Subject: Heavy robot arm for our rental cells

We build welding, handling and machine-loading cells and rent them to car-body and machining plants. We need a floor-mounted six-axis industrial robot arm, 1,500 a year. It runs three shifts, and the crew changes with every hire, so it will be driven into its end stops. Such a crash may cost us a small part to renew, but not one of the arm's main pieces.

The rating is 210 kg payload and 2,655 mm reach, from the turning axis to the wrist centre. The load's centre may lie 350 mm beyond the tool face and 150 mm to the side. The arm must work round the full circle. It must also reach back over its own shoulder, to at least 850 mm behind its turning axis, without turning. We need 80°/s on the three big axes, 100°/s on the next two and 165°/s on the last, and a repeatability of 0.5 mm.

When the arm works in front, nothing behind it may swing wider than 850 mm from the turning axis. Our trucks allow 1,500 kg.

It must fit what we have:
- tools to ISO 9409-1-125-6-M10
- floor plates with eight M20 threads, at (±208, ±265) and (±265, ±208) mm from the turning axis
- cabinets with six 400 V servo channels, 90 V brake outputs, an RS-485 line with 5 V per axis, and 24 V

Our grippers need 6 bar air, 24 V and at least five signals at the forearm, and a place there for a four-valve unit.

The plants have weld spatter, dust and coolant mist. Between hires an arm may stand four weeks without power, and must then start without being zeroed again.

We expect a maker with the usual means of this trade: machining, gear cutting, sheet metal, welding and assembly in house, and outside foundries, forges, moulders, heat treaters, electronics assemblers and catalogue suppliers.

**Design reasoning**

## What the load asks of each joint

The payload weighs 2,060 N. Its centre lies √(585² + 150²) = 604 mm from the wrist centre, because the bend axis stands 235 mm behind the tool face.

The links are 312 mm from turning axis to shoulder, 1,075 mm to the elbow, then 225 mm up and 1,280 mm forward. With the lower arm 76° forward the reach is 312 + 1,075 sin 76° + √(1,280² + 225²) = 2,655 mm.

This is what the joints hold in their worst poses. For J2 that isn't full stretch, where the balancer pulls hardest, but the lower arm leaning 60° back and the forearm stretched out level in front, where the balancer pulls the same way as the load. There I estimate the arm's own weight at 1,750 N m backward about J2 and 1,300 forward about J3.

| Joint | To hold, N m | Motor, at 80% efficiency | Reducer, rated |
|---|---|---|---|
| J2 shoulder | 2,060 × 0.97 − 1,750 + 5,280 (balancer) = 5,530 | 30 × 231 × 0.8 = 5,540 | 5,390 |
| J3 elbow | 2,060 × 1.90 + 1,300 = 5,210 | 30 × 230 × 0.8 = 5,520 | 4,900 |
| J4 roll, J5 bend | 2,060 × 0.604 + about 60 for the hand = 1,300 | 12 × 162 × 0.8 = 1,555 | 1,620; 1,400 |
| J6 twist | 2,060 × 0.15 = 310 | 12 × 114 × 0.8 = 1,090 | 780 |

J1 holds no weight. It only speeds the arm up, with 12,000 N m at peak.

## Choices that shape the arm

| Question | Taken | Rejected, and why |
|---|---|---|
| Elbow drive | Motor and reducer at the elbow | A parallelogram from the shoulder reaches dead centre when the forearm lines up with the lower arm. The arm must pass that point to reach over its shoulder. |
| Shoulder balance | Spring cylinder | With none, J2 holds 2,060 × 2.95 + 4,720 (own weight) = 10,800 N m at full stretch, nearly twice what its motor gives. A counterweight at the 850 mm swing limit is 1.16 m from J2 and weighs 6,060 / (9.81 × 1.16) = 530 kg, which takes the arm past 1,700 kg. |
| Wrist motors | Behind the forearm | Three 14 kg motors at the wrist add 42 × 9.81 × 1.3 = 540 N m to J3, more than its motor has left. |
| J1 end stop | A pin that slides 59 mm either way | The same pin, fixed, stops the dog 7.5° short of the full turn on each side. |

## Balancing the shoulder

The cylinder swings on pins 642 mm behind J2, and its rod pulls on the lower arm 228 mm from the axis. Leaning either way draws the rod out, by 213 mm at 76°. Three nested springs give about 54 N/mm together, so the pull grows from 15 to 27 kN. At 76° its lever is 226 mm: 26.8 kN × 0.226 m = 6,060 N m.

The inner spring is the most stressed: 8 × 5,200 × 134 / (π × 14³) × 1.15 = about 745 MPa. That calls for 51CrV4 and shot peening. From upright to 76° its stress swings by about 300 MPa, so its fatigue life must be worked out. The inner spring is slender too, so it runs on an acetal guide.

## Three drives through one forearm

Each wrist motor turns its wheel at 2 to 1, with 32 and 64 teeth of module 2. The wheels drive three shafts inside one another, 55, 35 and 20 mm across. The outer one drives the hollow roll reducer, the middle one the bend reducer through mitre gears. The inner one drives the twist reducer through two mitre pairs and three spur gears. Play in these gears is divided by 81, 81 and 57 before it reaches the tool.

Opposite the bend reducer the hand runs in a 6012 ball bearing, 148 mm from the middle of the reducer's bearings. At J4's peak it would carry 3,600 / 0.148 = 24 kN if the reducer took no moment itself. I expect about 20 kN, against a static rating of 23.2. The reducer's tilting stiffness must settle this; if it takes too little, a roller bearing must replace the 6012.

## Joints that hold by friction

The elbow housing and forearm are aluminium, since their weight loads J2 and J3. Sixteen M12 screws clamp the housing to the J3 carrier with 62 kN each: 0.15 × 62 × (12 × 102 + 4 × 80 mm) = 14.4 kN m, against a peak of 12. Scatter in tightening and settling may use up that sixth, so the least preload must be worked out, or shear dowels added. Hardened washers spread each screw's load to 200 MPa on the casting. A diamond pin clocks each reducer flange and the forearm, while a pilot centres it.

## Crashes

At the end of J1's turn a dog pushes the sliding pin against a steel ring, about 2° past the full circle. The ring flattens at about 110 kN over 36 mm, which takes 4.0 kJ, and is then renewed. Stretched and fully loaded, the arm has about 3,400 kg m² about J1. That is 4.7 kJ at J1's top speed of 95°/s, but 3.3 kJ at the 80°/s asked for. The controller must therefore hold J1 to 85°/s in that posture, and cut the drive at the first contact. That leaves 3.7 kJ, just 6% under an estimate, so a ring must first be crushed on a press to confirm it.

J2 has polyurethane buffers, J3 steel cups that fold, and J5 pads. Roll and twist have no hard stops. A cup takes about 80 kN × 17 mm = 1.36 kJ against some 1.3, and only with the drive cut, so J3 needs longer cups. Stretched at 90°/s, the load alone brings J2's stop ½ × 210 × 2.95² × 1.57² = 2.3 kJ, and a 60 × 20 mm buffer takes about 1 kJ at most. Steel cups must replace J2's buffers too; their force and stroke have to be worked out, so that the arm stops before the balancer's spring guide, with 35 mm left at 76°, strikes the front plate. J5's load brings ½ × 210 × 0.604² × 2.09² = 0.17 kJ, but 5 mm of urethane on a 56 × 22 mm pad takes about 0.11 at the buffers' rate: it needs thicker pads.

## Materials and processes at 1,500 a year

| Pieces | Material | Process, and what it asks |
|---|---|---|
| Base, balancer case, hub drum | Grey iron | Sand cast; milled or turned where others bear |
| Turret, lower arm, wrist body, bend housing | Ductile iron | Sand cast round cores; core holes and windows |
| Elbow housing, forearm, cable guard, side cover | Aluminium A356 | Sand cast; raised pads to mill |
| Gears | 16MnCr5 | Turned, hobbed or milled, case-hardened, bores or seats ground; the J1 wheel is a separate ring, so that the hob clears the small teeth |
| Shaft tubes and stubs | S355; 42CrMo4 | Sawn; turned and hobbed, then welded |
| Balancer pins and rod | 42CrMo4 | Turned; pins hardened and ground, rod chromed |
| Panels, brackets, saddles | DC01 | Laser-cut, bent where needed |
| Encoder caps, 9,000 a year | PBT-GF30 | Injection moulded, 2° draft |

Motors, reducers, bearings, seals, valves and connectors are bought. Three motors give 5.5 kW and three 2.7 kW, all for 400 V and with 90 V brakes.

## Cables and air across J1

The harness rises through a pipe on the J1 axis. Its trunk takes 180° over 1,195 mm, or 151° a metre, and the branches to the first two motors take it over 765 to 770 mm, or up to 235° a metre. So it is made of loose fine-stranded cores and thin screened pairs in sleeves. The air hose stands on a rotary union and isn't twisted. Outside, the cables follow the lower arm to the elbow, clamped at both ends of each loop.

Four D cells keep the turn counts. At 1 mA for each of six boards, four weeks take 4 Ah of about 12.

## Assembly and service

1. Base: air union, stop pin and rings, pipe, J1 reducer and centre gear; then the turret.
2. J2 reducer, lower arm, hub drum and motor.
3. The balancer, built under a press and pinned to the arm. Two jack bolts through its rear take the springs' load off the pins.
4. J3 reducer, elbow housing and motor.
5. The three wheels, built into one bearing ring; forearm, shafts, wrist motors, roll reducer.
6. The wrist, with a shim behind each mitre gear to set its mesh; then the harness.

Nipples and plugs serve the gear rooms. Crush rings come out once the stop's housing is unscrewed and drawn off its dowels.

## Check against the brief

The changes asked for at J2, J3 and J5 aren't in the model that follows. Most alter a casting, and all of them hold up its release.

| Target | Verdict |
|---|---|
| 210 kg, load centre 350 and 150 mm out | Missed in two points: motors hold it on estimated weights, J3's with 6% in hand, but at full stretch J3's reducer carries 6% over its mean rating, and J2's 3% with the lower arm fully back, which costs life. J2's motor has almost nothing in hand there, on estimated weights. J3 must take J2's type of reducer, whose 5,390 N m cover its 5,210. The elbow gets heavier, so J2's springs must be matched anew to bring J2 within its rating, with its backward lean cut as below. That leaves each at most 3% in hand, so the forearm's estimated weight must be checked first, for the motors too |
| Reach 2,655 mm | Met |
| Full circle | Met, ±180° |
| 850 mm behind | Met: 1,300 − 312 = 988 mm, lower arm upright |
| 80, 100, 165°/s | Met: 90 or more, but J1 85 when stretched and fully loaded; 120; 190. This holds for short moves: at 80°/s J2's worst pose takes 5,530 × 1.4 / 0.8 = 9.7 kW from a 5.5 kW motor, whose heating over a cycle must be worked out |
| Repeatability 0.5 mm | To be tested |
| Rear swing 850 mm | Met with the lower arm upright or forward: 756 mm at the balancer. Missed with it leaning fully back: the bar behind the elbow's motors then swings about 880 mm with the forearm level, and the elbow swings wider with it raised. J2's rear stop must move forward, by an angle to be worked out; this costs room near the base, but not the reach over the shoulder |
| 1,500 kg | Met: the pieces add up to about 1,325 kg, over my own aim of 1,240; J3's larger reducer adds 32, and its castings a little |
| Tool face, floor bolts, cabinet | Met: six M10 on 125 mm, eight holes at the places given, six 400 V motors with 90 V brakes. Whether the channels give 16 and 6.7 A must be asked |
| Air, 24 V, five signals, valves | Met, with six signals. A valve unit takes all six: four for its valves, and two for a block with six sensor ports |
| Renewable stops | Missed at J2 and J5, by the sums above; the others to be tested, J3 with longer cups; J1 needs the speed limit above |
| Four weeks without power | Met by calculation; to be tested |
| Three shifts | Not shown: the hours of reducers, bearings, springs and harness have to be worked out before release |
| Spatter, dust, mist | To be tested |

The weak spots are the life of the J2 and J3 reducers, the 6012 at J4's peak, the springs' dependence on peening, and the harness's life in twist. Power and signals also share one sleeve, so the encoder lines rely on their screens, to be tested with all motors running.

design.py (build123d, millimetres) builds the pieces and their assembly, and ends with product, the parts list, where each made piece names the folder of its shop programs. Its other words: bodies: what moves as one, the first standing still; joins: how the copies of a body hold; joints: a tree, each at 0 in the pose drawn; stops: copies that meet at the end of a range; loops: pins that close a linkage; couples: gears, screws, belts and cables; followers: pushed along until they touch; springs: their two ends; order: each copy with the way it comes from, and how far; show: about six seconds of the product at work; stands: false if it is held, hung or bolted down; mounted: what a wall, door or bench holds; pushed: stays until it is moved on; yearly: how many are made in a year; spec: the ratings, loads, sizes and flows of such a product; drives: what moves each axis; tools: tool points with their payload; harnesses: wires and cables with their ends, holds and runs, cut to length; tolerances: datums, sizes and fits that matter, by piece. Part 1 of 5:

FILE: design.py
"""Six-axis industrial robot arm: 210 kg payload, 2655 mm reach."""
import math
from collections import defaultdict, namedtuple
from functools import cache

from build123d import *

# ---------------------------------------------------------------- axes
J2_FORWARD, J2_HEIGHT = 312, 670
ARM, ELBOW_RISE, FOREARM, NOSE = 1075, 225, 1280, 235
LEAN, DROOP, ROLL, BEND = -60, 12, -90, 0
PAYLOAD = 210

PITCH = {3: 0.5, 4: 0.7, 5: 0.8, 6: 1, 8: 1.25, 10: 1.5, 12: 1.75, 16: 2, 24: 3}
TAP_DRILL = {3: 2.5, 4: 3.3, 5: 4.2, 6: 5, 8: 6.8, 10: 8.5, 12: 10.2, 16: 14, 24: 21}
CLEARANCE = {3: 3.4, 4: 4.5, 5: 5.5, 6: 6.6, 8: 9, 10: 11, 12: 13.5, 16: 17.5}
CAP_HEAD = {3: (5.5, 2.5), 4: (7, 3), 5: (8.5, 4), 6: (10, 5), 8: (13, 6), 10: (16, 8), 12: (18, 10), 16: (24, 14)}
KEYWAY = {20: (6, 2.8), 24: (8, 3.3), 35: (10, 3.3)}  # shaft: width, depth in the hub (DIN 6885)
KEY_HEIGHT, KEY_SEAT = {6: 6, 8: 7, 10: 8}, {6: 3.5, 8: 4, 10: 5}
SPLINE, SPLINE_DEPTH, SPLINE_PLAY, SPLINE_FLOAT = 28, 1.5, 0.1, 0.5  # involute, module 1: length, working depth, play between flanks, end float
SPLINE_NECK = (11, 2.3)  # behind a shaft's teeth, for the hob to run out: length, depth
STUB_SPIGOT, STUB_COLLAR = 12, 14  # of a splined stub in a tube's end
DOWEL, DOWEL_LENGTH = 8, 16
DOWEL_HEAD, DOWEL_LAND, DOWEL_WAIST = 7.9, 1, 6  # a diamond: across its lands, their width, across its corners; it only clocks a flange that a pilot centres
PLAY, TIGHT, SNUG, LEAD_IN = 0.05, 0.02, 0.012, 0.5  # off a pilot, of a press fit, of a bearing's ring, chamfer of a seat
SLIDING = 0.012  # off a journal: of each bearing only the ring that turns under the load is tight, and the other slides, on g6 or in H7
SHIM, END_PLAY = 0.5, 0.5  # a shim behind each mitre gear is picked to set its mesh; room behind a floating bearing
RUBBER_TIGHT, BUSH_TIGHT, LINER_SQUEEZE = 0.3, 0.08, 1
O_GROOVES = {2.5: (3.4, 2), 1.5: (2.2, 1.15)}  # cord: width, depth; squeezed 20 and 23%

Bolts = namedtuple("Bolts", "plane spots m length grip sunk dowel", defaults=[0, None])  # plane: under the heads
Holes = namedtuple("Holes", "plane spots d depth kind sunk sunk_d", defaults=["drill", 0, 0])  # drill, sink, back sink, tap, through tap, ream, dowel
Dowels = namedtuple("Dowels", "plane spots d length")  # hardened, for shear; plane: the joint, looking away from the casting that bears them
Seat = namedtuple("Seat", "plane d depth floor", defaults=[0])  # floor: where it ends inward; 0 if the seat is open
Pad = namedtuple("Pad", "plane w h hole behind walled", defaults=[0, 0, False, False])  # a milled face, round if it has no h; behind: a flange's back; walled: it lies beside a wall
Window = namedtuple("Window", "plane w h r depth cored", defaults=[False])
Groove = namedtuple("Groove", "plane d straight cord rise", defaults=[0, 2.5, 0])  # for an O-ring; straight and rise: its straight sides, if it has any
Turned = namedtuple("Turned", "start outside inside", defaults=[()])  # steps of (diameter, z where it ends)
Teeth = namedtuple("Teeth", "module count start end")
Mitre = namedtuple("Mitre", "module count face toe hub end inside stem", defaults=[()])
Sheet = namedtuple("Sheet", "thickness path widths holes corner", defaults=[4])  # path: its middle line in x, z
Motor = namedtuple("Motor", "sold_as square flange length pilot shaft reach rotor bolts draw socket_way kg")
Reducer = namedtuple("Reducer", "sold_as carrier length lip race outside hollow case_bolts carrier_bolts kg seal", defaults=[0])  # seal: on the carrier's face


def facing(way, x=0, y=0, z=0):
    """The plane through a point that looks along an axis."""
    normal = [int(way[0] + "1") * (axis == way[1]) for axis in "XYZ"]
    return Plane((x, y, z), x_dir=(0, 1, 0) if way[1] == "X" else (1, 0, 0), z_dir=normal)


def polar(r, angle):
    return r * math.cos(math.radians(angle)), r * math.sin(math.radians(angle))


def ring(d, count, first=0):
    return [polar(d / 2, first + 360 * k / count) for k in range(count)]


def groups(d, middles, count, step):
    return [polar(d / 2, a + step * (k - (count - 1) / 2)) for a in middles for k in range(count)]


def grid(w, h):
    return sorted({(u * w / 2, v * h / 2) for u in (-1, 1) for v in (-1, 1)})


def moved(place, feature):
    return feature._replace(plane=Plane(place * feature.plane.location))


def passing(bolts, start=0, end=None):
    """The clearance holes of a set of screws, from start to end under their heads."""
    sunk = 0 if start else bolts.sunk
    return Holes(bolts.plane.offset(sunk - start), bolts.spots, CLEARANCE[bolts.m], (end or bolts.grip) - start + sunk, "drill", sunk, CAP_HEAD[bolts.m][0] + 2)


def tapping(bolts, wall=0):
    """Their tapped holes: blind, or through a wall."""
    depth = wall or math.ceil(bolts.length - bolts.grip + 1.6 * PITCH[bolts.m])
    return Holes(bolts.plane.offset(-bolts.grip), bolts.spots, bolts.m, depth, "through tap" if wall else "tap")


def dowel_hole(bolts, under_heads=False):
    """The hole for a flange's dowel: in the piece that is tapped, or in the one under the screws' heads."""
    place = bolts.plane.offset(-bolts.grip).location * Pos(*bolts.dowel)
    return Holes(Plane(place * FLIP if under_heads else place), [(0, 0)], DOWEL, DOWEL_LENGTH / 2 + 1, "dowel")


def dowel_seats(dowels, way=1, wall=0):
    """Their reamed holes: in the casting, or with way -1 in the piece on it, where they may go through a wall."""
    plane = dowels.plane if way > 0 else Plane(dowels.plane.location * FLIP)
    return Holes(plane, [(u, way * v) for u, v in dowels.spots], dowels.d, wall or dowels.length / 2 + 1, "ream" if wall else "dowel")


def splined_bore(shaft, end):
    """The last steps of a hub's bore: a clear way, and what is broached to take a splined shaft."""
    return [(shaft + 2 - shaft % 2, end - SPLINE), (shaft - 2 * SPLINE_DEPTH, end)]


def meshing(angle, count, toward, other):
    """The angle of a gear that lies toward that direction from one that stands at angle."""
    return toward + 180 + 180 / other - (angle - toward) * count / other


TURRET = Location()
LOWER = Pos(0, -J2_FORWARD, J2_HEIGHT) * Rot(LEAN, 0, 0)
ELBOW = LOWER * Pos(0, 0, ARM) * Rot(DROOP - LEAN, 0, 0)
WRIST = ELBOW * Pos(0, -FOREARM, ELBOW_RISE) * Rot(0, ROLL, 0)
HAND = WRIST * Rot(BEND, 0, 0)
FLIP = Rot(180, 0, 0)

# ---------------------------------------------------------------- motors: flange on z = 0, shaft toward +z
MAIN = Motor("AC servo motor 400 V 16 A 5.5 kW 30 Nm 4000 rpm with 90 V brake", 174, 16, 226, 114.3, 35, 70, 92,
             Bolts(facing("-Z", z=-16), ring(200, 4, 45), 12, 35, 16), 8, 1, 29)
SMALL = Motor("AC servo motor 400 V 6.7 A 2.7 kW 12 Nm 4000 rpm with 90 V brake", 130, 12, 202, 110, 24, 38, 66,
              Bolts(facing("-Z", z=-12), ring(145, 4, 45), 8, 30, 12), 8, -1, 14)
END_COVER, SHAFT_SHOULDER, SOCKET_BACK, SOCKET_OUT = 28, 10, 42, 22
CAP_ACROSS, CAP_HEIGHT, CAP_WALL, CAP_DRAFT, CAP_SLOT = 92, 39, 2.5, 2, (20, 31)
BOARD_ACROSS, BOARD_LIFT, BOARD_THICK = 64, 12, 1.6
MAGNET, MAGNET_AT = (6, 3), 6  # magnetised across, on the rotor's end, 2 under the sensor
GASKET, GASKET_SQUEEZED = 1, 0.8
CAP_AT, CAP_BOLTS = Pos(0, 0, GASKET_SQUEEZED), Bolts(facing("+Z", z=3), ring(110, 4, 45), 4, 10, 3)
BOARD_BOLTS = Bolts(facing("+Z", z=BOARD_LIFT + BOARD_THICK), ring(52, 4, 45), 3, 8, BOARD_THICK)
SOCKET_EARS = Bolts(facing("+Z", 37, 0, BOARD_LIFT + 3), grid(0, 23), 3, 8, 3)  # they take the pull of the lead, and earth its screens
ENCODER_PINS, ENCODER_PIN_HOLE = [(x, y) for x in (21, 25) for y in (-4.5, -1.5, 1.5, 4.5)], 1.1
ENCODER_MOUTH, ENCODER_TURN = (60, 0, 22), {"J4": 135, "J5": 135, "J6": 90}

# ---------------------------------------------------------------- reducers: the carrier's face on z = 0
J1_REDUCER = Reducer("hollow cycloidal reducer 4900 Nm, 560 across", 400, 130, 20, (22, 26), [(450, 68), (560, 110), (450, 130)], 112,
                     Bolts(facing("+Z", z=132), [polar(265, a) for a in (-145, -133, -111, -97, -83, -69, 105, 117, 129, 203, 12, 24, 40, 52, 64)], 16, 50, 22, 90, polar(265, -30)),
                     Bolts(facing("+Z", z=112), groups(300, (60, 180, 300), 4, 13), 16, 140, 112, 18, polar(150, 22)), 128, 380)
J2_REDUCER = Reducer("cycloidal reducer 5390 Nm, 404 across", 320, 124, 32, (18, 22), [(340, 8), (404, 51), (352, 124)], 60,
                     Bolts(facing("-Z", z=21), ring(378, 24, 7.5), 12, 55, 30, 13, (189, 0)),
                     Bolts(facing("-Z", z=-44), groups(264, (60, 180, 300), 6, 13), 16, 70, 44, 2, (132, 0)), 78, 210)
J3_REDUCER = Reducer("cycloidal reducer 4900 Nm, 330 across", 256, 88, 14, (15, 18), [(284, 23), (330, 49), (284, 88)], 60,
                     Bolts(facing("-Z", z=36), ring(306, 16, 11.25), 12, 35, 13, 13, (153, 0)),
                     Bolts(facing("-Z", z=-27), groups(204, (0, 90, 270), 4, 18) + groups(160, [180], 4, 20), 12, 50, 27, 13, (110, 0)), 46, 85)
J4_REDUCER = Reducer("hollow cycloidal reducer 81:1 1620 Nm", 186, 88, 22, (11, 14), [(208, 40), (244, 80), (204, 88)], 72,
                     Bolts(facing("-Z", z=40), ring(226, 16, 11.25), 8, 60, 40, 0, (113, 0)),
                     Bolts(facing("-Z", z=-23), ring(166, 12, 0), 10, 40, 23, 0, polar(83, 15)), 19, 122)
J5_REDUCER = Reducer("cycloidal reducer 81:1 1400 Nm", 166, 58, 22, (10, 12), [(180, 32), (214, 60), (182, 72)], 56,
                     Bolts(facing("+Z", z=60), ring(198, 12, 15), 8, 45, 28, 0, (100, 0)),
                     Bolts(facing("-Z", z=-28), groups(146, (85.5, 274.5), 5, 13.2), 10, 45, 28, 0, (73, 0)), 12, 108)
J6_REDUCER = Reducer("cycloidal reducer 57:1 780 Nm", 140, 52, 14, (8, 10), [(168, 34), (168, 48), (156, 53)], 40,
                     Bolts(facing("-Z", z=34), groups(194, (45, 135, 225, 315), 2, 14), 8, 30, 14, 0, polar(97, 45)),
                     Bolts(facing("-Z", z=-10), ring(104, 12, 15), 8, 25, 10, 9, (0, 52)), 8)
HARD_WASHER = (24, 13, 3)  # hardened: 62 kN a screw put 200 MPa on the aluminium, and J3 holds 14.4 kN m by friction
J6_SQUARE, J5_SPIGOT, J4_CAM = 172, 86, (110, 40, 70)
RING_PINS = {"J1": 40, "J2": 46, "J3": 46}
J4_INPUT = Turned(10, [(J4_REDUCER.hollow, J4_CAM[1]), (J4_CAM[0], J4_CAM[2]), (J4_REDUCER.hollow, 124)], splined_bore(55, 124))
J4_INPUT_SEAL = (85, 12, 8)  # across, from, width
J4_RATIO, J5_RATIO, J6_RATIO = 81, 81, 57
CRANK_ANGLES = (0, 120, 240)
INPUT_TEETH, CRANK_TEETH = Teeth(1.25, 19, 127, 148), Teeth(1.25, 95, 3, 18)
J1_PINION_TEETH, CENTRE_WHEEL = Teeth(2.5, 22, 104, 130), Teeth(2.5, 130, 56, 77)
CENTRE_PINION, J1_CRANK_TEETH = Teeth(2.5, 64, 18, 37), Teeth(2.5, 48, 1.5, 21)
BACKLASH = 0.06  # of a module, off each gear


def centres(a, b):
    return a.module * (a.count + b.count) / 2


# ---------------------------------------------------------------- base
BASE_HALF, BASE_SIDE, BASE_FLAT, BASE_WALL, BASE_HEIGHT, FOOT = 325, 310, 175, 12, 190, 32
BASE_ROUND, BASE_REAR, BOX_HALF = 296, 440, 300
FLOOR_HOLES = grid(416, 530) + grid(530, 416)  # for M20
J1_SEAT = 140
J1_AT = Pos(0, 0, J1_SEAT)
PANEL, PANEL_AT = (500, 160), facing("+Y", 0, BASE_REAR, 92)
PANEL_THICK = 4
PANEL_FACE = facing("+Z", z=PANEL_THICK)
PANEL_BOLTS = Bolts(PANEL_AT.offset(PANEL_THICK), grid(476, 136) + grid(160, 136), 6, 12, PANEL_THICK)
PANEL_SOCKETS, SOCKET_WINDOWS = {"power": (-34, 0), "signal": (34, 0)}, {"power": (35, 112), "signal": (35, 86)}  # heavy-duty housings, sizes 24B and 16B
SOCKET_BOLTS = {kind: Bolts(facing("+Z", z=4), grid(32, span), 4, 8, 4) for kind, span in (("power", 130), ("signal", 103))}
BATTERY_SPOT, BATTERY_WINDOW, AIR_SPOT, EARTH_SPOT = (170, 0), (80, 80), (-110, 30), (-190, 40)
RING_TERMINAL, TOOTHED_WASHER = 1, (11, 6.4, 0.7)  # of an earth wire
EARTH_AT = facing("+Y", -190, BASE_REAR - 40, 110)
EARTH_BOLT = Bolts(EARTH_AT.offset(RING_TERMINAL + TOOTHED_WASHER[2]), [(0, 0)], 6, 12, RING_TERMINAL + TOOTHED_WASHER[2])
BATTERY_BOLTS = Bolts(facing("+Z", z=7), grid(92, 60), 4, 12, 7)
CELL, CELL_SPOTS = (34.2, 61.5), grid(36, 36)  # IEC R20
PIPE = Turned(0, [(144, 12), (100, 232)], [(89, 110), (90, 232)])
PIPE_MOUTH, MOUTH_RADIUS = Turned(-16, [(90 + BUSH_TIGHT, 0), (108, 12)], [(82, 12)]), 11
PIPE_BOLTS = Bolts(facing("+Z", z=12), ring(126, 4, 45), 6, 25, 12)
BASE_WEB, BASE_WELL, BASE_RIBS = 28, 252, [45 + 90 * k + s * 12 for k in range(4) for s in (-1, 1)]  # ribs run to the floor bolts
HATCHES = {"Base cover": ((250, 124), BASE_SIDE, 0), "Box cover": ((86, 140), BOX_HALF, 379)}  # size, x, y
HATCHES_AT = {name: [facing(way, s * x, y, 96) for way, s in (("+X", 1), ("-X", -1))] for name, (_, x, y) in HATCHES.items()}
HATCH_BOLTS = {name: Bolts(facing("+Z", z=3), grid(w - 20, h - 20), 6, 12, 3) for name, ((w, h), *_) in HATCHES.items()}
# The dog pushes the stop pin along its slot from either side, so that J1 gets its whole turn and stops 2 degrees past each end.
STOPPER_AT, STOPPER, STOPPER_TRAVEL = Pos(0, 360, BASE_HEIGHT + 4), (400, 100, 32), 59
CRUSH_RING, CRUSH_STROKE = (65, 12, 18), 41  # across, wall, height
STOPPER_BOLTS, STOPPER_DOWELS = Bolts(facing("+Z", z=18), grid(370, 68), 12, 40, 18, 2), Dowels(Plane.XY, grid(360, 0), 16, 40)
STOP_PIN, STOP_SLEEVE, STOP_PLAY = Turned(0, [(59, 18), (36, 56)]), (56, 34, 21, 35), 0.5  # sleeve: across, from, height, bore
CRUSH_SPOTS = grid(2 * STOPPER_TRAVEL + STOP_PIN.outside[0][0] + CRUSH_RING[0], 0)
# Grease goes in under a crank of the J1 reducer, behind the right cover, rises through it and leaves at the turret's plug
J1_INLET, J1_NIPPLE_AT = centres(CENTRE_PINION, J1_CRANK_TEETH), facing("+X", 182, 0, 100)

# ---------------------------------------------------------------- turret
RIM, RIM_LOW, DECK, GEAR_ROOF = 600, J1_SEAT + 110, 350, 336
DRUM, DRUM_FROM, DRUM_TO, DRUM_BORE = 464, -66, 103, 428
NECK, NECK_FLANGE = 140, 24
# The pedestal is a closed box that flares out on to the gear room's wall, so that the roof carries none of the arm
SKIRT, SKIRT_REAR, SKIRT_TOP, SKIRT_FOOT, SKIRT_WALL, SKIRT_KNEE = 494, 86, 484, 226, 24, (148, 406)  # the knee clears the arm's crank
DECK_RIBS = [(0, 390), (32, 452), (46, 515), (81, 394)]  # under the balancer's brackets: angle, reach
SHOULDER = facing("+X", 0, -J2_FORWARD, J2_HEIGHT)
J1_MOTOR_ANGLE, J1_MOTOR_HEIGHT, J2_MOTOR_X = 170, 437, -117
J1_MOTOR_SPOT = polar(centres(J1_PINION_TEETH, CENTRE_WHEEL), J1_MOTOR_ANGLE)
J1_MOTOR_AT = facing("-Z", *J1_MOTOR_SPOT, J1_MOTOR_HEIGHT).location * Rot(0, 0, -90)
J2_MOTOR_AT = SHOULDER.offset(J2_MOTOR_X).location * Rot(0, 0, -90)
J2_FACE = 154
J2_CASE_AT, J2_CARRIER_AT = facing("-X", J2_FACE, -J2_FORWARD, J2_HEIGHT).location, facing("-X", J2_FACE).location
CENTRE_GEAR = Turned(0, [(120 + TIGHT, 16), (130, 18), (165, 37), (134, 62), (166 - PLAY, 70), (208, 79), (130, 80), (120 + TIGHT, 96)], [(106, 96)])
CENTRE_RING = Turned(CENTRE_WHEEL.start, [(330, CENTRE_WHEEL.end)], [(210, 59), (166, 70), (210, CENTRE_WHEEL.end)])  # a piece of its own, so that the hob clears
CENTRE_BOLTS = Bolts(facing("-Z", z=59), ring(188, 8), 8, 20, 11)
CENTRE_LOW = J1_SEAT + J1_REDUCER.length - 16
J1_PINION = Turned(SHAFT_SHOULDER, [(52, 92), (46, 104), (60, 130)], [(35, 80), (9, 130)])
INPUT_GEAR = Turned(SHAFT_SHOULDER, [(52, 92), (20, 127), (26.25, 148)], [(35, 80), (9, 148)])
BUFFER_X, BUFFER_REACH, BUFFER_ANGLES, BUFFER, BUFFER_LEDGE = 68, 280, (126, -47), (60, 20), 64
BUFFERS_AT = [Plane(Pos(BUFFER_X, -J2_FORWARD, J2_HEIGHT) * Rot(angle, 0, 0) * Rot(0, 0, turn) * facing("+Y", z=BUFFER_REACH).location)
              for angle, turn in zip(BUFFER_ANGLES, (0, 180))]
DOG_AT, DOG_FLANGE = facing("-Y", 0, -RIM / 2 - 3, RIM_LOW + 11), (164, 22, 15)
DOG_TAB, DOG_ROOT, DOG_LOW = (38, 18, 80), 104, -30  # tab: width, height, reach
DOG_BOLTS = Bolts(DOG_AT.offset(DOG_FLANGE[2] - 2), grid(130, 0), 12, 35, DOG_FLANGE[2] - 2, 2)
DOG_DOWELS = Dowels(Plane.XY, [(x, 0) for x in (-36, 0, 36)], 12, 30)  # they take the blow, and the screws only its moment
GUARD_FROM, GUARD_TO, GUARD_WALL, WING_TOP = 418, 468, 6, DECK + 62
GUARD_OUTLINE = [(-390, WING_TOP), (-90, WING_TOP), (-60, 850, 30), (-330, 895, 130), (-460, 730, 200)]
GUARD_WINDOW = (-285, 715, 170, 120)
GUARD_BOLTS = Bolts(facing("-Z", 443, -240, WING_TOP - 20), [(0, v) for v in (-110, 0, 110)], 10, 40, 20)

# ---------------------------------------------------------------- lower arm: z from J2 to J3
FORK, FORK_IN, SLOT_FROM, SLOT_TO, FORK_OUT = 400, 150, 216, 322, 376
ARM_WALL, ARM_EDGE = 11, 16
# z, x from, x to, y from, y to
ARM_ROWS = [(0, 108, FORK_OUT, -200, 200), (150, 104, 374, -200, 165), (300, 106, 372, -199, 98), (450, 127, 370, -198, 66),
            (600, 159, 368, -197, 54), (750, 186, 366, -195, 54), (900, 197, 364, -192, 76), (1000, 198, 362, -190, 112)]
SCOOP_FLOOR, SCOOP_RIM = 338, 140
HEAD, HEAD_IN, HEAD_OUT = 336, 189, 300
HUB_FLOOR = J2_FACE + 24
HUB_DRUM, HUB_DRUM_BORE = Turned(0, [(300, 5), (339.7, FORK_OUT - HUB_FLOOR - 14), (337, FORK_OUT - HUB_FLOOR)]), 316
J3_FACE = 140
J3_CASE_AT, J3_CARRIER_AT = facing("+X", J3_FACE, 0, ARM).location, facing("+X", J3_FACE).location
J2_RANGE, J3_RANGE, OVERRUN = (-60, 76), (-79, 170), 1  # from upright, and from square to the lower arm; the stops of J3 stand this much further
J2_LUGS = (43, 20)  # their faces, forward of the arm's middle line
# The pads of J3 are steel cups. They bear the drive's 55 kN; in a crash one folds up, 80 kN over 17 mm for the 1.3 kJ of the loaded forearm, and is renewed.
ELBOW_STOP, ELBOW_PAD = (40, 72, 32), Turned(-6, [(28 + 2 * TIGHT, 34)], [(20, 30)])
ELBOW_STOP_ABOUT_J3 = Rot(-23, 0, 0) * facing("-X", HEAD_IN, 0, -217).location
ELBOW_STOP_AT = Pos(0, 0, ARM) * ELBOW_STOP_ABOUT_J3
ELBOW_STOP_BOLTS, ELBOW_STOP_DOWEL = Bolts(facing("+Z", z=19), grid(0, 48), 12, 40, 19, 13), Dowels(Plane.XY, [(0, 0)], 16, 40)
ELBOW_PADS_AT = [facing(way, s * ELBOW_STOP[0] / 2, 0, ELBOW_STOP[2] / 2) for way, s in (("+X", 1), ("-X", -1))]

# ---------------------------------------------------------------- balancer: z from its pivots toward the rod's pin
BALANCER_X, PIVOT_BACK, CRANK, PIN, BUSH_SEAT = 212, 642, 228, 40, 44
PIVOT_Y = PIVOT_BACK - J2_FORWARD
BRACKET_IN, BRACKET_OUT, EYE_WIDTH, PIN_END, PIN_FACE = 154, 185, 46, BALANCER_X - 60, BALANCER_X + 60
CASE, CASE_BORE, CASE_COLLAR, CASE_REAR, CASE_FRONT, CASE_BOSS = 276, 250, 296, -360, 275, 149
PIN_AT = LOWER * Pos(BALANCER_X, CRANK, 0)
SPAN = PIN_AT.position - Vector(BALANCER_X, PIVOT_Y, J2_HEIGHT)
BALANCER = Plane((BALANCER_X, PIVOT_Y, J2_HEIGHT), x_dir=(1, 0, 0), z_dir=SPAN).location
ROD_AT = BALANCER * Pos(0, 0, SPAN.length)
EYE_SHANK, ROD_LENGTH, ROD_RUN_OUT = 96, 570, 6
ROD = Turned(-EYE_SHANK - ROD_LENGTH - 62, [(24, -EYE_SHANK - ROD_LENGTH), (45, -EYE_SHANK), (24, -EYE_SHANK + 34)])
# Each spring sits on a spigot at both ends, a step further in than the next larger; the slender inner one runs on a greased guide
SEAT_STEP, PLATE_HUB, NUT_SEAT, SPRING_GUIDE = 6, 47, 17, (117, 100, 290)  # guide: across, bore, length
GUIDE_PIN, GUIDE_PIN_SUNK = (6, 24), 2  # two spring pins hold the guide on the plate's hub
GUIDE_PIN_HOLES = {f"PIN {side}": Holes(facing(side, z=32).offset(SPRING_GUIDE[0] / 2), [(0, 0)], GUIDE_PIN[0], 48) for side in ("+X", "-X")}
SPRINGS = {"Outer spring": (242, 22, 10), "Middle spring": (192, 19, 12), "Inner spring": (148, 14, 16)}  # outside, wire, coils
SPIGOTS, SEAT_LIFT = [d - 2 * wire - 1 for d, wire, _ in SPRINGS.values()], {name: k * SEAT_STEP for k, name in enumerate(SPRINGS)}
FRONT_SEAT = -6
FRONT_PLATE = Turned(FRONT_SEAT - 3 * SEAT_STEP, [*[(SPIGOTS[k], FRONT_SEAT - k * SEAT_STEP) for k in (2, 1, 0)], (CASE_BORE - 3 * PLAY, 0), (CASE_COLLAR, 24)], [(100, FRONT_SEAT), (60, 24)])
SPRING_PLATE = Turned(-20, [(244, 0), (SPIGOTS[0], SEAT_STEP), (SPIGOTS[1], 2 * SEAT_STEP), (SPRING_GUIDE[1] - 1, PLATE_HUB)], [(60, NUT_SEAT), (25, PLATE_HUB)])
WIPER, BUSH_COLLAR, GREASE_GROOVE = (45, 52, 4), 16, (49, 3, 7)  # groove: across, from, width
GUIDE_BUSH = Turned(-102, [(60 - PLAY, 0), (96, BUSH_COLLAR)], [(45.06, BUSH_COLLAR - WIPER[2]), (WIPER[1], BUSH_COLLAR)])
SPRING_FREE = dict(zip(SPRINGS, (875, 810, 850)))
SPRING_GRADE = "51CrV4 1500 MPa"  # hardened and tempered, then shot-peened
SPRING_FITTED = {name: CASE_FRONT + FRONT_SEAT - (SPAN.length - EYE_SHANK - ROD_LENGTH - PLATE_HUB) - 2 * lift for name, lift in SEAT_LIFT.items()}
FRONT_BOLTS = Bolts(facing("+Z", z=11), ring(272, 8, 22.5), 12, 35, 11, 13)
BUSH_BOLTS = Bolts(facing("+Z", z=9), ring(80, 4, 45), 6, 20, 9, 7)
REAR_BOLTS = Bolts(facing("-Z", z=CASE_REAR - 3), ring(136, 4, 45), 6, 12, 3)
PIN_BOLTS = Bolts(facing("+Z", z=10), ring(68, 4, 45), 8, 25, 10)
PIVOT_BORE, BUSH_FLANGE = 50, (53, 2)  # the pins' shoulders hold the case between the flanges of its bushes, clear of the brackets
DUST_RING, EYE_SEALS = (66, BUSH_FLANGE[0] - 2, 7), [Groove(facing("+X", x), PIN + 2.5) for x, _ in grid(EYE_WIDTH - 3.4, 0)]
PIVOT_PIN = Turned(-57, [(PIN - PLAY, CASE_BOSS + BUSH_FLANGE[1] + END_PLAY / 2 - BRACKET_OUT), (PIVOT_BORE - PLAY, 0), (88, 10)])
ROD_PIN = Turned(-118, [(PIN - PLAY, 0), (88, 10)])

# ---------------------------------------------------------------- elbow and forearm: J3 at the origin, reaching toward -y
AXIS = facing("-Y", z=ELBOW_RISE)  # its z: how far forward
CASE_SIDES, CASE_LOW, CASE_TOP = (-138, 150), -118, 365
MOTOR_FACE, FOREARM_REAR, J3_MOTOR_X = 92, 204, 100
J3_MOTOR_AT = facing("+X", J3_MOTOR_X).location
# The gear case hangs on the J3 bell by a web, which also bears the upper stop lug, and by a shelf against side loads
ELBOW_WEBS = [([(-110, 110), (110, 110), (40, 180, 30), (-110, 196)], 116, 144), ([(-110, 110), (130, 110), (92, 224, 10), (20, 276, 40), (-96, 334), (-110, 334)], 136, 156)]
ELBOW_WEB_WINDOW = (54, 42, 20, -56, 231)  # for the harness
ELBOW_SHELF = ([(20, -108), (130, -108), (130, 50), (114, 50), (38, -88, 30), (20, -96)], 118, 140)
ELBOW_LUGS = [[(0, 2), (50, 2), (50, 64), (-30, 64), (-30, 42), (0, 34)], [(0, 2), (44, 2), (84, 31), (84, 52), (-16, 52), (-16, 38), (0, 34)]]  # behind the face, below the arm
ELBOW_LUGS_AT = [Rot(limit + s * OVERRUN, 0, 0) * ELBOW_STOP_ABOUT_J3 * facing("-Y", s * (ELBOW_STOP[0] / 2 + ELBOW_PAD.outside[0][1])).location for limit, s in zip(J3_RANGE, (-1, 1))]
J4_FACE = 215
J4_CASE_AT, J4_CARRIER_AT = facing("+Y", 0, J4_FACE - FOREARM, ELBOW_RISE).location, facing("+Y", 0, J4_FACE).location
FOREARM_FRONT = FOREARM - J4_FACE - J4_REDUCER.outside[1][1]
FOREARM_TUBE, FOREARM_FLANGE, FOREARM_WALL = 156, 280, 11
FOREARM_FLANGE_THICK, WASHER_LAND = 20, 216
FOREARM_BOLTS = Bolts(facing("+Z", z=FOREARM_FLANGE_THICK + HARD_WASHER[2]), ring(244, 12, 15), 12, 45, FOREARM_FLANGE_THICK + HARD_WASHER[2], 0, (122, 0))
PAD_SPOTS, PAD_HEIGHT = (585, 765), 90
WHEEL_PLANES = {"J6": 115, "J5": 133, "J4": 151}
WRIST_PINION, WRIST_WHEEL = Teeth(2, 32, 0, 16), Teeth(2, 64, 0, 16)
WRIST_STAGE = WRIST_WHEEL.count / WRIST_PINION.count
WRIST_MOTOR_ANGLES = {"J4": (225, 180), "J5": (135, 180), "J6": (45, -90)}  # round the forearm; of the socket
WRIST_MOTORS_AT = {j: AXIS.offset(MOTOR_FACE).location * Pos(*polar(centres(WRIST_PINION, WRIST_WHEEL), a)) * Rot(0, 0, s) for j, (a, s) in WRIST_MOTOR_ANGLES.items()}
# Each wheel runs on two bearings, one inside the other's hub, and has its own lip seal
WHEELS = {"J6": Turned(-12, [(30 + SNUG, -3), (35, 0), (132, 16), (35, 18), (30 - SLIDING, 27), (28, 70)], splined_bore(20, 70)),
          "J5": Turned(0, [(132, 16), (56, 18), (50 + SNUG, 30), (48.5, 58), (45 - SLIDING, 84)], [(47 - SNUG, 9), (37, 18), *splined_bore(35, 84)]),
          "J4": Turned(0, [(132, 16), (88, 21), (80 + SNUG, 98)], [(72, 12), (68 - SNUG, 52 + END_PLAY), (60, 62), *splined_bore(55, 98)])}
WHEEL_GROOVE = (76.5, 81, 2.65)  # DIN 471, on the J4 wheel: across, from, width
PINION_TEETH = {j: WRIST_PINION._replace(start=z - MOTOR_FACE - 0.5, end=z - MOTOR_FACE + 16.5) for j, z in WHEEL_PLANES.items()}
PINION_FLOOR = 50
PINIONS = {j: Turned(SHAFT_SHOULDER, [(44, t.start), (68, t.end)] + [(44, PINION_FLOOR)] * (t.end < PINION_FLOOR),
                     [(24, 43), (9, PINION_FLOOR)] + [(16, t.end)] * (t.end > PINION_FLOOR)) for j, t in PINION_TEETH.items()}
RING_SEAL = Groove(facing("+Z", z=12), 148.5)  # round its outside
BEARING_RING = Turned(-32, [(130, -8), (150 - PLAY, 10.3), (146, 13.7), (150 - PLAY, 24 - 2 * PLAY), (126, 42)], [(110, -16), (102, 12), (110, 42)])
BULKHEAD_WALL = (30, 44)  # behind the forearm's front face: it closes the J4 reducer's grease room
OUTLET, OUTLET_AT = (170, 140), facing("-Y", -4, -FOREARM_REAR, -12)
OUTLET_BOLTS = Bolts(OUTLET_AT.offset(PANEL_THICK), grid(150, 120), 6, 16, PANEL_THICK)
OUTLET_SPOTS = {"signal": (34, 22), "spare": (34, -24), "air": (-40, -24)}
SPARE_PORT, SOCKET_PLATE, SOCKET_PLATE_BOLTS = (-40, 22), (52, 38), Bolts(facing("+Z", z=2), grid(42, 28), 3, 6, 2)
OUTLET_PINS = {"signal": 12, "spare": 8}
PLATED = [OUTLET_SPOTS[kind] for kind in OUTLET_PINS]

# ---------------------------------------------------------------- wrist: its centre at the origin, x along J5
J5_FACE, BARREL_END, SIDE_IN, SIDE_FLOOR, SIDE_OUT = -56, 68, 71, 82, 114
J5_AT = facing("-X", J5_FACE).location
SIDE_TEETH = Teeth(2, 30, 7, 21)
IDLER_Y = -centres(SIDE_TEETH, SIDE_TEETH)
CROSS_Y = (0, 2 * IDLER_Y)
TOOL_FLANGE = Turned(-19, [(160, 0)], [(80, 0)])  # ISO 9409-1-125-6-M10
J6_AT = facing("+Y", 0, -NOSE - TOOL_FLANGE.start).location
NOSE_PLATE = NOSE + TOOL_FLANGE.start - J6_REDUCER.outside[1][1]
BEND_SEAT, TWIST_SEAT = 86, 42  # from the apex to what a mitre gear's shim bears on
BEND_MITRE = Mitre(3, 26, 12, 33, 50, BEND_SEAT - SHIM, [(42, 54), (38, 56), (35 - TIGHT, BEND_SEAT - SHIM)])
TWIST_MITRE = Mitre(3, 17, 9, 22, 32, TWIST_SEAT - SHIM, [(20 - SNUG, TWIST_SEAT - SHIM)])
NEEDLES_AT, NECK_BEARING_AT = 100, 150
# The twist pinion runs in two angular contact bearings, back to back, shimmed free of play under a circlip.
# Three cone points bear on the rear flank of the groove in the ring between them, and clamp the pair against the bend pinion's shoulder
TWIST_RING, TWIST_RING_GROOVE, TWIST_BACK = Turned(51, [(47 - PLAY, 61)], [(39, 61)]), (43, 54, 58), 70  # the groove's floor: across, from, to
TWIST_GROOVE, CONE_SCREW = (28.6, TWIST_BACK + SHIM, 1.6), (5, 8)
CONE_THREADS = [Holes(Plane(Rot(0, 0, angle) * facing("+X", 29, 0, TWIST_RING_GROOVE[2]).location), [(0, 0)], CONE_SCREW[0], 6, "through tap") for angle in CRANK_ANGLES]
BEND_PINION = BEND_MITRE._replace(hub=58, stem=[(50 + SNUG, 98), (48.5, NECK_BEARING_AT), (50 + SNUG, 180)],
                                  inside=[(47, TWIST_BACK), (42, 80), (39, NEEDLES_AT), (37 - TIGHT, 126), *splined_bore(35, 180)])
STEM_GROOVE = (47, NECK_BEARING_AT + 12, 2.15)  # DIN 471: across, from, width
TWIST_PINION = TWIST_MITRE._replace(hub=36, stem=[(30 + SNUG, TWIST_BACK + 6), (28, 140)], inside=splined_bore(20, 140))
# The long shafts carry torque only, and float in the splines of a wheel and of the wrist. Outside, wall, bore of the stubs, where these two hubs end
SHAFTS = {j: (*sizes, WHEEL_PLANES[j] + WHEELS[j].inside[-1][1], FOREARM - back) for j, *sizes, back in (
    ("J4", 55, 4, 41, J4_FACE + J4_INPUT.inside[-1][1]), ("J5", 35, 3, 24, BEND_PINION.inside[-1][1]), ("J6", 20, 3, 8, TWIST_PINION.inside[-1][1]))}
MITRE_TIP, MITRE_ROOT = 0.8, 1.0  # stub teeth, in modules
NECK_COLLAR = 114
NECK_SLEEVE = Turned(BEND_SEAT, [(86 - PLAY, J4_FACE - 6), (NECK_COLLAR - PLAY, J4_FACE + 6)], [(72, 98), (66, NECK_BEARING_AT), (72, 168), (75, J4_FACE + 6)])
NECK_BOLTS = Bolts(facing("+Z", z=J4_FACE - 1), ring(100, 4, 45), 5, 12, 5, 7)
# The first cartridge is the hand's second journal: its 6012 shares the payload's moment with the J5 reducer, behind this lip seal
SUPPORT_SEAL = (60, 95, 8)
CARTRIDGE_BORE = 62
CARTRIDGE_SEAL = Groove(facing("+Z", z=SIDE_IN + 4.7), CARTRIDGE_BORE - 1.5)  # round its outside
CARTRIDGE = Turned(TWIST_SEAT, [(SUPPORT_SEAL[0] + SNUG, SIDE_IN - 2), (CARTRIDGE_BORE - TIGHT, SIDE_IN + 3), (CARTRIDGE_BORE - 4, SIDE_IN + 6.4), (CARTRIDGE_BORE - TIGHT, SIDE_FLOOR),
                                (80, SIDE_FLOOR + 7)], [(42, 54), (36, SIDE_FLOOR - 5), (42, SIDE_FLOOR + 7)])
CARTRIDGE_BOLTS = Bolts(facing("+Z", z=SIDE_FLOOR + 7), ring(72, 4, 45), 5, 12, 7)
SPACER = Turned(54, [(27, SIDE_FLOOR - 5)], [(20.5, SIDE_FLOOR - 5)])
CROSS_SHAFT = Turned(TWIST_MITRE.toe - 3, [(25, TWIST_MITRE.toe), (20 + SNUG, SIDE_FLOOR + 27.5)])
CROSS_KEYS = (32, SIDE_FLOOR + 17.5)
SIDE_GEAR = Turned(0, [(27, 1), (36, 7), (64, 21)], [(20 - SNUG, 21)])
IDLER = Turned(7, [(64, 21), (52, 26)], [(37, 9), (42 - SNUG, 26)])
IDLER_GROOVE = (44.5, 21, 1.85)  # DIN 472: across, from, width
IDLER_PIN, IDLER_FLATS = Turned(-10, [(16 + 2 * TIGHT, 0), (70, 7), (27, 16), (20 - SLIDING, 27.5)]), 36
IDLER_BOLTS = Bolts(facing("+Z", z=7), grid(18, 54), 5, 12, 7)
SIDE_OUTLINE = [(62, -62, 45), (62, 62, 45), (-NOSE_PLATE, 62, 22), (-NOSE_PLATE, -62, 22)]
SIDE_ROOM, SIDE_COVER, CARTRIDGE_FLATS = (192, 84, 26), 15, 68  # the room is milled, and ends 6 short of the J6 pilot
SEAL_LAND = 5  # from the room's edge to the middle of the cover's groove
SIDE_BOLTS = Bolts(facing("+Z", z=8), [(u, s * v) for u, v in ((41, 41), (-25, 54), (-95, 54), (-154, 47)) for s in (-1, 1)], 6, 20, 8, 7)
BEND_COVER = Turned(0, [(182, 20)], [(140, 10), (0, 20)])
BEND_COVER_BOLTS = Bolts(facing("+Z", z=11), ring(166, 6), 6, 20, 11, 9)
NECK_HALF = 53
STOP_PADS_AT = [facing(way, 0, 152, s * (NECK_HALF + 3)) for way, s in (("+Z", 1), ("-Z", -1))]
STOP_PAD_BOLTS = Bolts(facing("+Z", z=3), grid(38, 0), 4, 10, 3, 5)

# ---------------------------------------------------------------- valve unit: on its plate, above the forearm
PLATE, PLATE_THICK = (316, 490), 6
PLATE_AT = Pos(0, -615, ELBOW_RISE + PAD_HEIGHT + PLATE_THICK)
PLATE_BOLTS = Bolts(facing("+Z"), [(x, 615 - y) for y in PAD_SPOTS for x in (-30, 30)], 8, 20, PLATE_THICK)
BOX, BOX_AT = (200, 144, 104), Pos(40, 116, 0)
BOX_BOLTS = Bolts(facing("+Z", z=2), grid(130, 90), 5, 8, 2)
LID_BOLTS = Bolts(facing("+Z", z=BOX[2]), grid(BOX[0] - 28, 100), 4, 8, 2)
CLINCH_HOLE, TIE_SPOT = 5.4, (-138, 222)
VALVES_AT, INPUTS_AT, COUPLER_AT = Pos(58, -62, 0), Pos(-82, -100, 0), Pos(-104, -208, 0)
VALVE_BOLTS = Bolts(facing("+Z", z=10), grid(178, 100), 6, 16, 10)
INPUT_BOLTS, COUPLER_BOLTS = Bolts(facing("+Z", z=6), grid(0, 116), 4, 12, 6), Bolts(facing("+Z", z=6), grid(0, 58), 4, 12, 6)

# ---------------------------------------------------------------- cable clamps: z off their pads, y along the cable
ROOT, TRUNK, BRANCH, LINER, CLAMP_WIDTH = 25, 23, 10, 46, 36
GUIDE = 38  # on the deck trunk and hose only slide in polyethylene, so that the twist of J1 spreads as far as the guard
CLAMP_BOLTS = Bolts(facing("+Z", z=2), grid(84, 0), 6, 12, 2)
TURRET_CLAMPS = [Pos(x, y, DECK + post) * Rot(0, 0, angle) for x, y, post, angle in ((250, -20, 70, 75), (-70, 166, 30, 70), (-152, -134, 112, -25))]
GUARD_CLAMP = Plane((GUARD_FROM + 12, -270, 580), x_dir=(0, 1, 0), z_dir=(-1, 0, 0)).location
ARM_CLAMPS = [facing("+X", SCOOP_FLOOR + lift, -62, z).location for lift, z in ((18, 370), (36, 860))]
BASE_CLAMP = Pos(0, 210, 40)
CLAMP_BRACKET_AT, CLAMP_BRACKET_REACH = BASE_CLAMP * Rot(0, 0, 90), 130
CLAMP_BRACKET_BOLTS = moved(BASE_CLAMP, Bolts(facing("+Y", 0, CLAMP_BRACKET_REACH + 3, 18), grid(288, 0), 6, 12, 3))
ARM_COVER_AT = facing("+X", SCOOP_FLOOR + 14, -62, 560).location
ARM_COVER_BOLTS = Bolts(facing("+Z", z=2), grid(100, 160), 6, 12, 2)
BRACKET_AT = Plane((CASE_SIDES[1] + 3, -165, 218), x_dir=(0, 1, 0), z_dir=(1, 0, 0)).location
BRACKET_BOLTS = Bolts(facing("+Z", 32, 0, 6), grid(0, 80), 8, 20, 6)
BRACKET_CLAMP = Plane((75, 14, 74), x_dir=(0, 1, 0), z_dir=(1, 0, 0)).location
# The air hose stands on a rotary union under the J1 pipe, and turns with the turret untwisted
SWIVEL_BRACKET_AT, SWIVEL_SPOT, SWIVEL_DROP = Pos(0, -100, J1_SEAT - 20) * Rot(0, 0, 90), (68, 0), 48
SWIVEL_BRACKET_BOLTS = Bolts(facing("-Z", z=-3), grid(0, 24), 6, 12, 3)
SWIVEL_AT, SWIVEL_PORTS = SWIVEL_BRACKET_AT * Pos(*SWIVEL_SPOT, -SWIVEL_DROP - 3) * Rot(0, 0, 20) * FLIP, ((22, 0, 26), (0, 0, -30))
# The leads of the elbow's four motors are tied to a bar behind them, and to two mounts on the housing
LEAD_BAR_AT, LEAD_BAR_BACK, LEAD_BAR_TIES = facing("+Y", 143, 146, 140).location, 104, (-88, -168, -240)
LEAD_BAR_BOLTS = Bolts(facing("+Z", z=6), grid(0, 34), 8, 20, 6)
TIE_MOUNTS_AT = {"shelf": facing("-X", 116, -10, 166).location, "bell": facing("-X", J3_MOTOR_X + 4, 108, 70).location * Rot(0, 0, 90)}
TIE_MOUNT, TIE_MOUNT_BOLT = (24, 16, 9), Bolts(facing("+Z", z=3), [(0, 0)], 4, 12, 3, 6)


# ================================================================ features
def outline(points):
    """A sketch through corners (u, v), each rounded if it has a third number."""
    with BuildSketch() as shape:
        Polygon(*[p[:2] for p in points], align=None)
        for p in points:
            if len(p) > 2:
                fillet(shape.vertices().sort_by_distance((*p[:2], 0))[0], p[2])
    return shape.sketch


def oblong(w, h, r, u=0, v=0):
    return [(u + a * w / 2, v + b * h / 2, *([r] if r else [])) for a, b in ((-1, -1), (1, -1), (1, 1), (-1, 1))]


def oval(d, straight, rise=0):
    with BuildSketch() as shape:
        RectangleRounded(d + straight, d + rise, d / 2) if rise else SlotCenterToCenter(straight, d) if straight else Circle(d / 2)
    return shape.sketch


def octagon(across, r):
    return [(*polar(across / 2 / math.cos(math.pi / 8), 22.5 + 45 * k), r) for k in range(8)]


def slab(plane, points, start, end, edge=0, mode=Mode.ADD):
    """An outline extruded along the plane's normal, with rounded rims."""
    with BuildPart() as part:
        extrude(outline(points), end - start, dir=(0, 0, 1))
        if edge:
            rims = part.edges().group_by(Axis.Z)
            fillet(rims[0] + rims[-1], edge)
    add(plane.offset(start).location * part.part, mode=mode)


def spin(plane, points, mode=Mode.ADD):
    """An outline (radius, z) revolved about the plane's normal."""
    revolve(plane.location * (Plane.XZ * outline(points)), Axis(plane.origin, plane.z_dir), mode=mode)


def barrel(plane, d, start, end, edge=0, mode=Mode.ADD, bore=0):
    rim = [edge] if edge else []
    spin(plane, [(bore / 2, start), (d / 2, start, *rim), (d / 2, end, *rim), (bore / 2, end)], mode)


def hollow(plane, d, start, end, edge=0):
    barrel(plane, d, start, end, edge, Mode.SUBTRACT)

def stepped(start, steps, inside=False):
    """The corners (radius, z) along a stepped shaft or bore, with a lead-in on each edge that stands out."""
    points, way = [], 1 if inside else -1
    for k, (d, end) in enumerate(steps):
        for z, other, inward in ((start, k - 1, 1), (end, k + 1, -1)):
            proud = d > 18 * inside and (not 0 <= other < len(steps) or (steps[other][0] - d) * way > 2 * LEAD_IN)
            pair = [(d / 2 + way * LEAD_IN, z), (d / 2, z + inward * LEAD_IN)] if proud else [(d / 2, z)]
            points += [p for p in pair[::inward] if p not in points[-1:]]
        start = end
    return points


def turn(shape, plane=Plane.XY):
    inside = shape.inside or [(0, shape.outside[-1][1])]
    spin(plane, stepped(shape.start, shape.outside) + stepped(shape.start, inside, True)[::-1])


def ream_drill(d):
    return d - (0.2 if d <= 13 else 0.5)


def hole_profile(holes):
    r, z = holes.d / 2, -holes.depth
    mouth = [(holes.sunk_d / 2, 0), (holes.sunk_d / 2, -holes.sunk), (r, -holes.sunk)] if holes.sunk else [(r, 0)]
    if holes.kind in ("tap", "dowel"):
        core, low = (TAP_DRILL[holes.d] / 2, z - 2 * PITCH[holes.d]) if holes.kind == "tap" else (ream_drill(holes.d) / 2, z - 2)
        return [(0, 0), *mouth, (r, z), (core, z), (core, low), (0, low - core * math.tan(math.radians(20)))]
    return [(0, 0), *mouth, (r, z), (0, z)]


def cutter_of(cut):
    """What a seat, a window, a groove or one hole takes away."""
    with BuildPart() as cutter:
        if isinstance(cut, Seat):
            r = cut.d / 2
            spin(cut.plane, [(0, 0), (r + LEAD_IN, 0), (r, -LEAD_IN), (r, -cut.depth), (0, -cut.depth)])
        elif isinstance(cut, Window) and cut.h == 2 * cut.r:
            extrude(cut.plane * oval(cut.h, cut.w - cut.h), cut.depth, dir=-cut.plane.z_dir)
        elif isinstance(cut, Window):
            slab(cut.plane, oblong(cut.w, cut.h, cut.r), -cut.depth, 0)
        elif isinstance(cut, Groove):
            width, depth = O_GROOVES[cut.cord]
            with BuildSketch(cut.plane) as track:
                add(oval(cut.d + width, cut.straight, cut.rise))
                add(oval(cut.d - width, cut.straight, cut.rise), mode=Mode.SUBTRACT)
            extrude(track.sketch, depth, dir=-cut.plane.z_dir)
        else:
            spin(Plane.XY, hole_profile(cut))
    return cutter.part


def machine(*features):
    """Bores seats, mills grooves and drills holes. A pad is a face that the piece has already."""
    seats = [cutter_of(cut) for cut in features if isinstance(cut, (Seat, Window, Groove))]
    drills = [(cut, cutter_of(cut)) for cut in features if isinstance(cut, Holes)]
    for cutters in (seats, [cut.plane.location * Pos(*spot) * drill for cut, drill in drills for spot in cut.spots]):
        if cutters:
            add(cutters, mode=Mode.SUBTRACT)


def keyway(shaft, start, end):
    width, depth = KEYWAY[round(shaft)]
    reach = round(shaft) / 2 + depth
    slab(Plane.XY, oblong(reach, width, 0, reach / 2), start, end, mode=Mode.SUBTRACT)


def key_shape(shaft, middle, length, mode, wider=0):
    """A round-ended key, or its seat, on the +x side of a shaft along z."""
    width = KEYWAY[shaft][0]
    with BuildSketch(Plane.YZ.offset(shaft / 2 - KEY_SEAT[width])) as key:
        with Locations((0, middle)):
            SlotOverall(length, width + wider, rotation=90)
    extrude(key.sketch, KEY_HEIGHT[width], mode=mode)


def half_tooth(module, count, r):
    """Half the angle of an involute tooth at a radius, in degrees; pressure angle 20."""
    pitch = module * count / 2
    roll = [math.acos(min(1, pitch * math.cos(math.radians(20)) / radius)) for radius in (pitch, r)]
    return math.degrees((math.pi / 2 - BACKLASH) / count + math.tan(roll[0]) - roll[0] - math.tan(roll[1]) + roll[1])


def hob(teeth):
    """Cuts the gaps of a spur gear into its blank; a tooth stands on +x."""
    m, count = teeth.module, teeth.count
    root, tip = m * (count / 2 - 1.25), m * (count / 2 + 1.1)
    foot = max(root, m * count / 2 * math.cos(math.radians(20)))
    flanks = [[polar(r, s * (180 / count - half_tooth(m, count, r))) for r in (root, foot, (foot + tip) / 2, tip)] for s in (-1, 1)]
    with BuildSketch(Plane.XY.offset(teeth.start)) as gap:
        with BuildLine():
            for flank in flanks:
                ThreePointArc(*flank[1:])
            Polyline(*dict.fromkeys([flanks[0][1], flanks[0][0], flanks[1][0], flanks[1][1]]))
            Polyline(flanks[0][3], (tip + m, 0), flanks[1][3])
        make_face()
    cutter = extrude(gap.sketch, teeth.end - teeth.start, dir=(0, 0, 1), mode=Mode.PRIVATE)
    add([Rot(0, 0, 360 * (k + 0.5) / count) * cutter for k in range(count)], mode=Mode.SUBTRACT)


def spline_outline(shaft):
    """The broached profile of a hub."""
    count, tip = shaft - 2, shaft / 2
    flank = [(r, half_tooth(1, count, r) + math.degrees(SPLINE_PLAY / 2 / r)) for r in (tip - SPLINE_DEPTH - 0.1, tip - 1.1, tip - 0.5, tip + 0.2)]
    return [polar(r, 360 * k / count + side * angle) for k in range(count) for side in (-1, 1) for r, angle in flank[::-side]]


def spline_of(inside):
    """The shaft that a bore takes, and where its spline starts and ends."""
    minor, end = inside[-1]
    return round(minor + 2 * SPLINE_DEPTH), end - SPLINE, end


def broach(shaft, start, end):
    slab(Plane.XY, spline_outline(shaft), start, end, mode=Mode.SUBTRACT)


def back_cone(gear, height, share=1):
    """Radius and z of a point that many modules above a mitre gear's pitch cone; share: of the way from the apex."""
    pitch, shift = gear.module * gear.count / 2, gear.module * height / math.sqrt(2)
    return (pitch + shift) * share, (pitch - shift) * share


def toe_share(gear):
    return 1 - gear.face / (gear.module * gear.count / math.sqrt(2))


def mitre_flank(gear, height):
    """A point of the flank on the back cone, for the gap that lies on +x."""
    virtual = gear.count * math.sqrt(2)
    r, z = back_cone(gear, height)
    angle = (180 / virtual - half_tooth(gear.module, virtual, gear.module * (virtual / 2 + height))) * math.sqrt(2)
    return Vector(*polar(r, angle), z)


def mitre_profile(gear):
    return [mitre_flank(gear, height) for height in (-MITRE_ROOT, 0, MITRE_TIP + 0.1)]


def mitre_blank(gear):
    """Its outside, from the dished toe to the end of the hub."""
    toe_tip, back = back_cone(gear, MITRE_TIP, toe_share(gear)), back_cone(gear, -1.5)
    hub = [(gear.hub / 2, gear.end), *stepped(back[1], [(gear.hub, gear.end), *gear.stem])[4:]] if gear.stem else [(gear.hub / 2, gear.end - 3), (gear.hub / 2 - 3, gear.end)]
    return [(toe_tip[0] + toe_tip[1] - gear.toe, gear.toe), toe_tip, back_cone(gear, MITRE_TIP), back, (gear.hub / 2, back[1]), *hub]


def fold(sheet):
    """Sheet metal bent about lines along y, at an inner radius of one thickness."""
    t, corners = sheet.thickness, [Vector(x, 0, z) for x, z in sheet.path]
    legs = list(zip(corners, corners[1:]))
    for k, ((a, b), width) in enumerate(zip(legs, sheet.widths)):
        along = (b - a).normalized()
        near, far = [[] if bent else [sheet.corner] for bent in (k > 0, k < len(legs) - 1)]
        u0, u1 = 0 if near else 1.5 * t, (b - a).length - (0 if far else 1.5 * t)
        slab(Plane(a, x_dir=along, z_dir=along.cross(Vector(0, 1, 0))),
             [(u0, -width / 2, *near), (u1, -width / 2, *far), (u1, width / 2, *far), (u0, width / 2, *near)], -t / 2, t / 2)
        if not far:
            onward = (legs[k + 1][1] - b).normalized()
            end = Plane(a + along * u1, x_dir=(0, 1, 0), z_dir=along) * outline(oblong(min(sheet.widths[k:k + 2]), t, 0))
            revolve(end, Axis(a + along * u1 + onward * 1.5 * t, along.cross(onward)), 90)
    machine(*sheet.holes)


def hat(thickness, inside, height, over, width, bolts):
    """A saddle with two feet."""
    x, low, top = (inside + thickness) / 2, thickness / 2, height + thickness / 2
    return Sheet(thickness, [(-over / 2, low), (-x, low), (-x, top), (x, top), (x, low), (over / 2, low)], [width] * 5, [passing(bolts)])


def nipple_hole(plane, wall):
    return Holes(plane, [(0, 0)], 6, wall, "through tap")


def grease_way(plane, depth):
    """A nipple's thread, and the hole that goes on from it."""
    return Holes(plane, [(0, 0)], 6, 8, "tap"), Holes(plane, [(0, 0)], TAP_DRILL[6], depth)


def vent_hole(plane, wall):
    """A gear room's grease outlet, spot-faced for its plug"""
    return Holes(plane, [(0, 0)], 8, wall, "through tap", 1.5, 16)


# ================================================================ castings
def base_plan(inset):
    """Four flat walls with the round neck between them."""
    flat, side, front, r = BASE_FLAT - inset, BASE_SIDE - inset, BASE_HALF - inset, BASE_ROUND - inset
    with BuildSketch() as plan:
        Circle(r)
        RectangleRounded(2 * flat, 2 * front, 20 - inset)
        RectangleRounded(2 * side, 2 * flat, 20 - inset)
        fillet([v for v in plan.vertices() if abs(math.hypot(v.X, v.Y) - r) < 0.01], 20 + inset)
    return plan.sketch


@cache
def base_casting():
    wall, box = BASE_WALL, BASE_REAR - 3
    with BuildPart() as room:
        extrude(base_plan(wall), BASE_HEIGHT)
        spin(Plane.XY, [(0, 0), (400, 0), (400, BASE_HEIGHT - 42), (290, BASE_HEIGHT - wall), (BASE_WELL, BASE_HEIGHT - wall, 8), (BASE_WELL, J1_SEAT - BASE_WEB, 30),
                        (184, J1_SEAT - BASE_WEB, 16), (172, J1_SEAT - 46, 8), (128, J1_SEAT - 46, 8), (118, J1_SEAT - 20, 8), (0, J1_SEAT - 20)], Mode.INTERSECT)
        slab(Plane.XY, oblong(2 * (BOX_HALF - wall), box - BASE_HALF - 2 * wall - 4, 8, 0, (box + BASE_HALF - 4) / 2), 0, BASE_HEIGHT - wall)
        slab(Plane.XY, oblong(260, 60, 0, 0, BASE_HALF), 0, 150)
        for angle in BASE_RIBS:
            slab(Plane(Rot(0, 0, angle) * facing("-Y").location), [(140, 100), (BASE_ROUND - 6, 10), (BASE_ROUND - 6, BASE_HEIGHT), (140, BASE_HEIGHT)], -6, 6, mode=Mode.SUBTRACT)
    with BuildPart() as base:
        extrude(base_plan(0), BASE_HEIGHT + 14)
        spin(Plane.XY, [(0, 0), (400, 0), (400, BASE_HEIGHT - 30), (288, BASE_HEIGHT, 6), (282, BASE_HEIGHT + 14, 4), (0, BASE_HEIGHT + 14)], Mode.INTERSECT)
        slab(Plane.XY, oblong(2 * BASE_SIDE - 4, 2 * BASE_HALF - 4, 96), 0, FOOT - 3)
        for x, y in grid(473, 473):  # bolt pads
            slab(Plane.XY.shift_origin((x, y, 0)).rotated((0, 0, -45 * math.copysign(1, x * y))), oblong(128, 48, 23), 10, FOOT)
        slab(facing("+Y"), [(-BOX_HALF, 0), (BOX_HALF, 0), (BOX_HALF, -BASE_HEIGHT, 14), (-BOX_HALF, -BASE_HEIGHT, 14)], BASE_HALF - 6, box)  # connector box
        slab(PANEL_AT, oblong(*PANEL, 8), -5, 0)
        add(room.part, mode=Mode.SUBTRACT)
        slab(PANEL_AT, oblong(PANEL[0] - 50, PANEL[1] - 46, 10), -30, 0, mode=Mode.SUBTRACT)
        spin(Plane.XY, [(0, 100), (62, 100), (48, 128, 20), (48, J1_SEAT + 6), (232, J1_SEAT + 6, 5), (232, 220), (0, 220)], Mode.SUBTRACT)  # reducer well, cable way
        slab(facing("-Y"), [(-25, 0), (25, 0), (25, 78, 8), (-25, 78, 8)], 290, 330, mode=Mode.SUBTRACT)  # locating notch
        for spot in CLAMP_BRACKET_BOLTS.spots:
            barrel(Plane(tapping(CLAMP_BRACKET_BOLTS).plane.location * Pos(*spot)), 24, -10, 0)
        barrel(EARTH_AT, 24, -70, 2)
        slab(Plane(STOPPER_AT), oblong(*STOPPER[:2], 12), -14, 0)
        for x, _ in STOPPER_DOWELS.spots:
            slab(Plane(STOPPER_AT), oblong(36, STOPPER[1] - 4, 12, x), -36, -8, 4)
        barrel(J1_NIPPLE_AT, 28, J1_INLET - J1_NIPPLE_AT.origin.X - 14, 0, 3)
        for name, ((w, h), *_) in HATCHES.items():
            for side in HATCHES_AT[name]:
                slab(side, oblong(w - 40, h - 40, 12), -wall - 2, 1, mode=Mode.SUBTRACT)
    return base.part
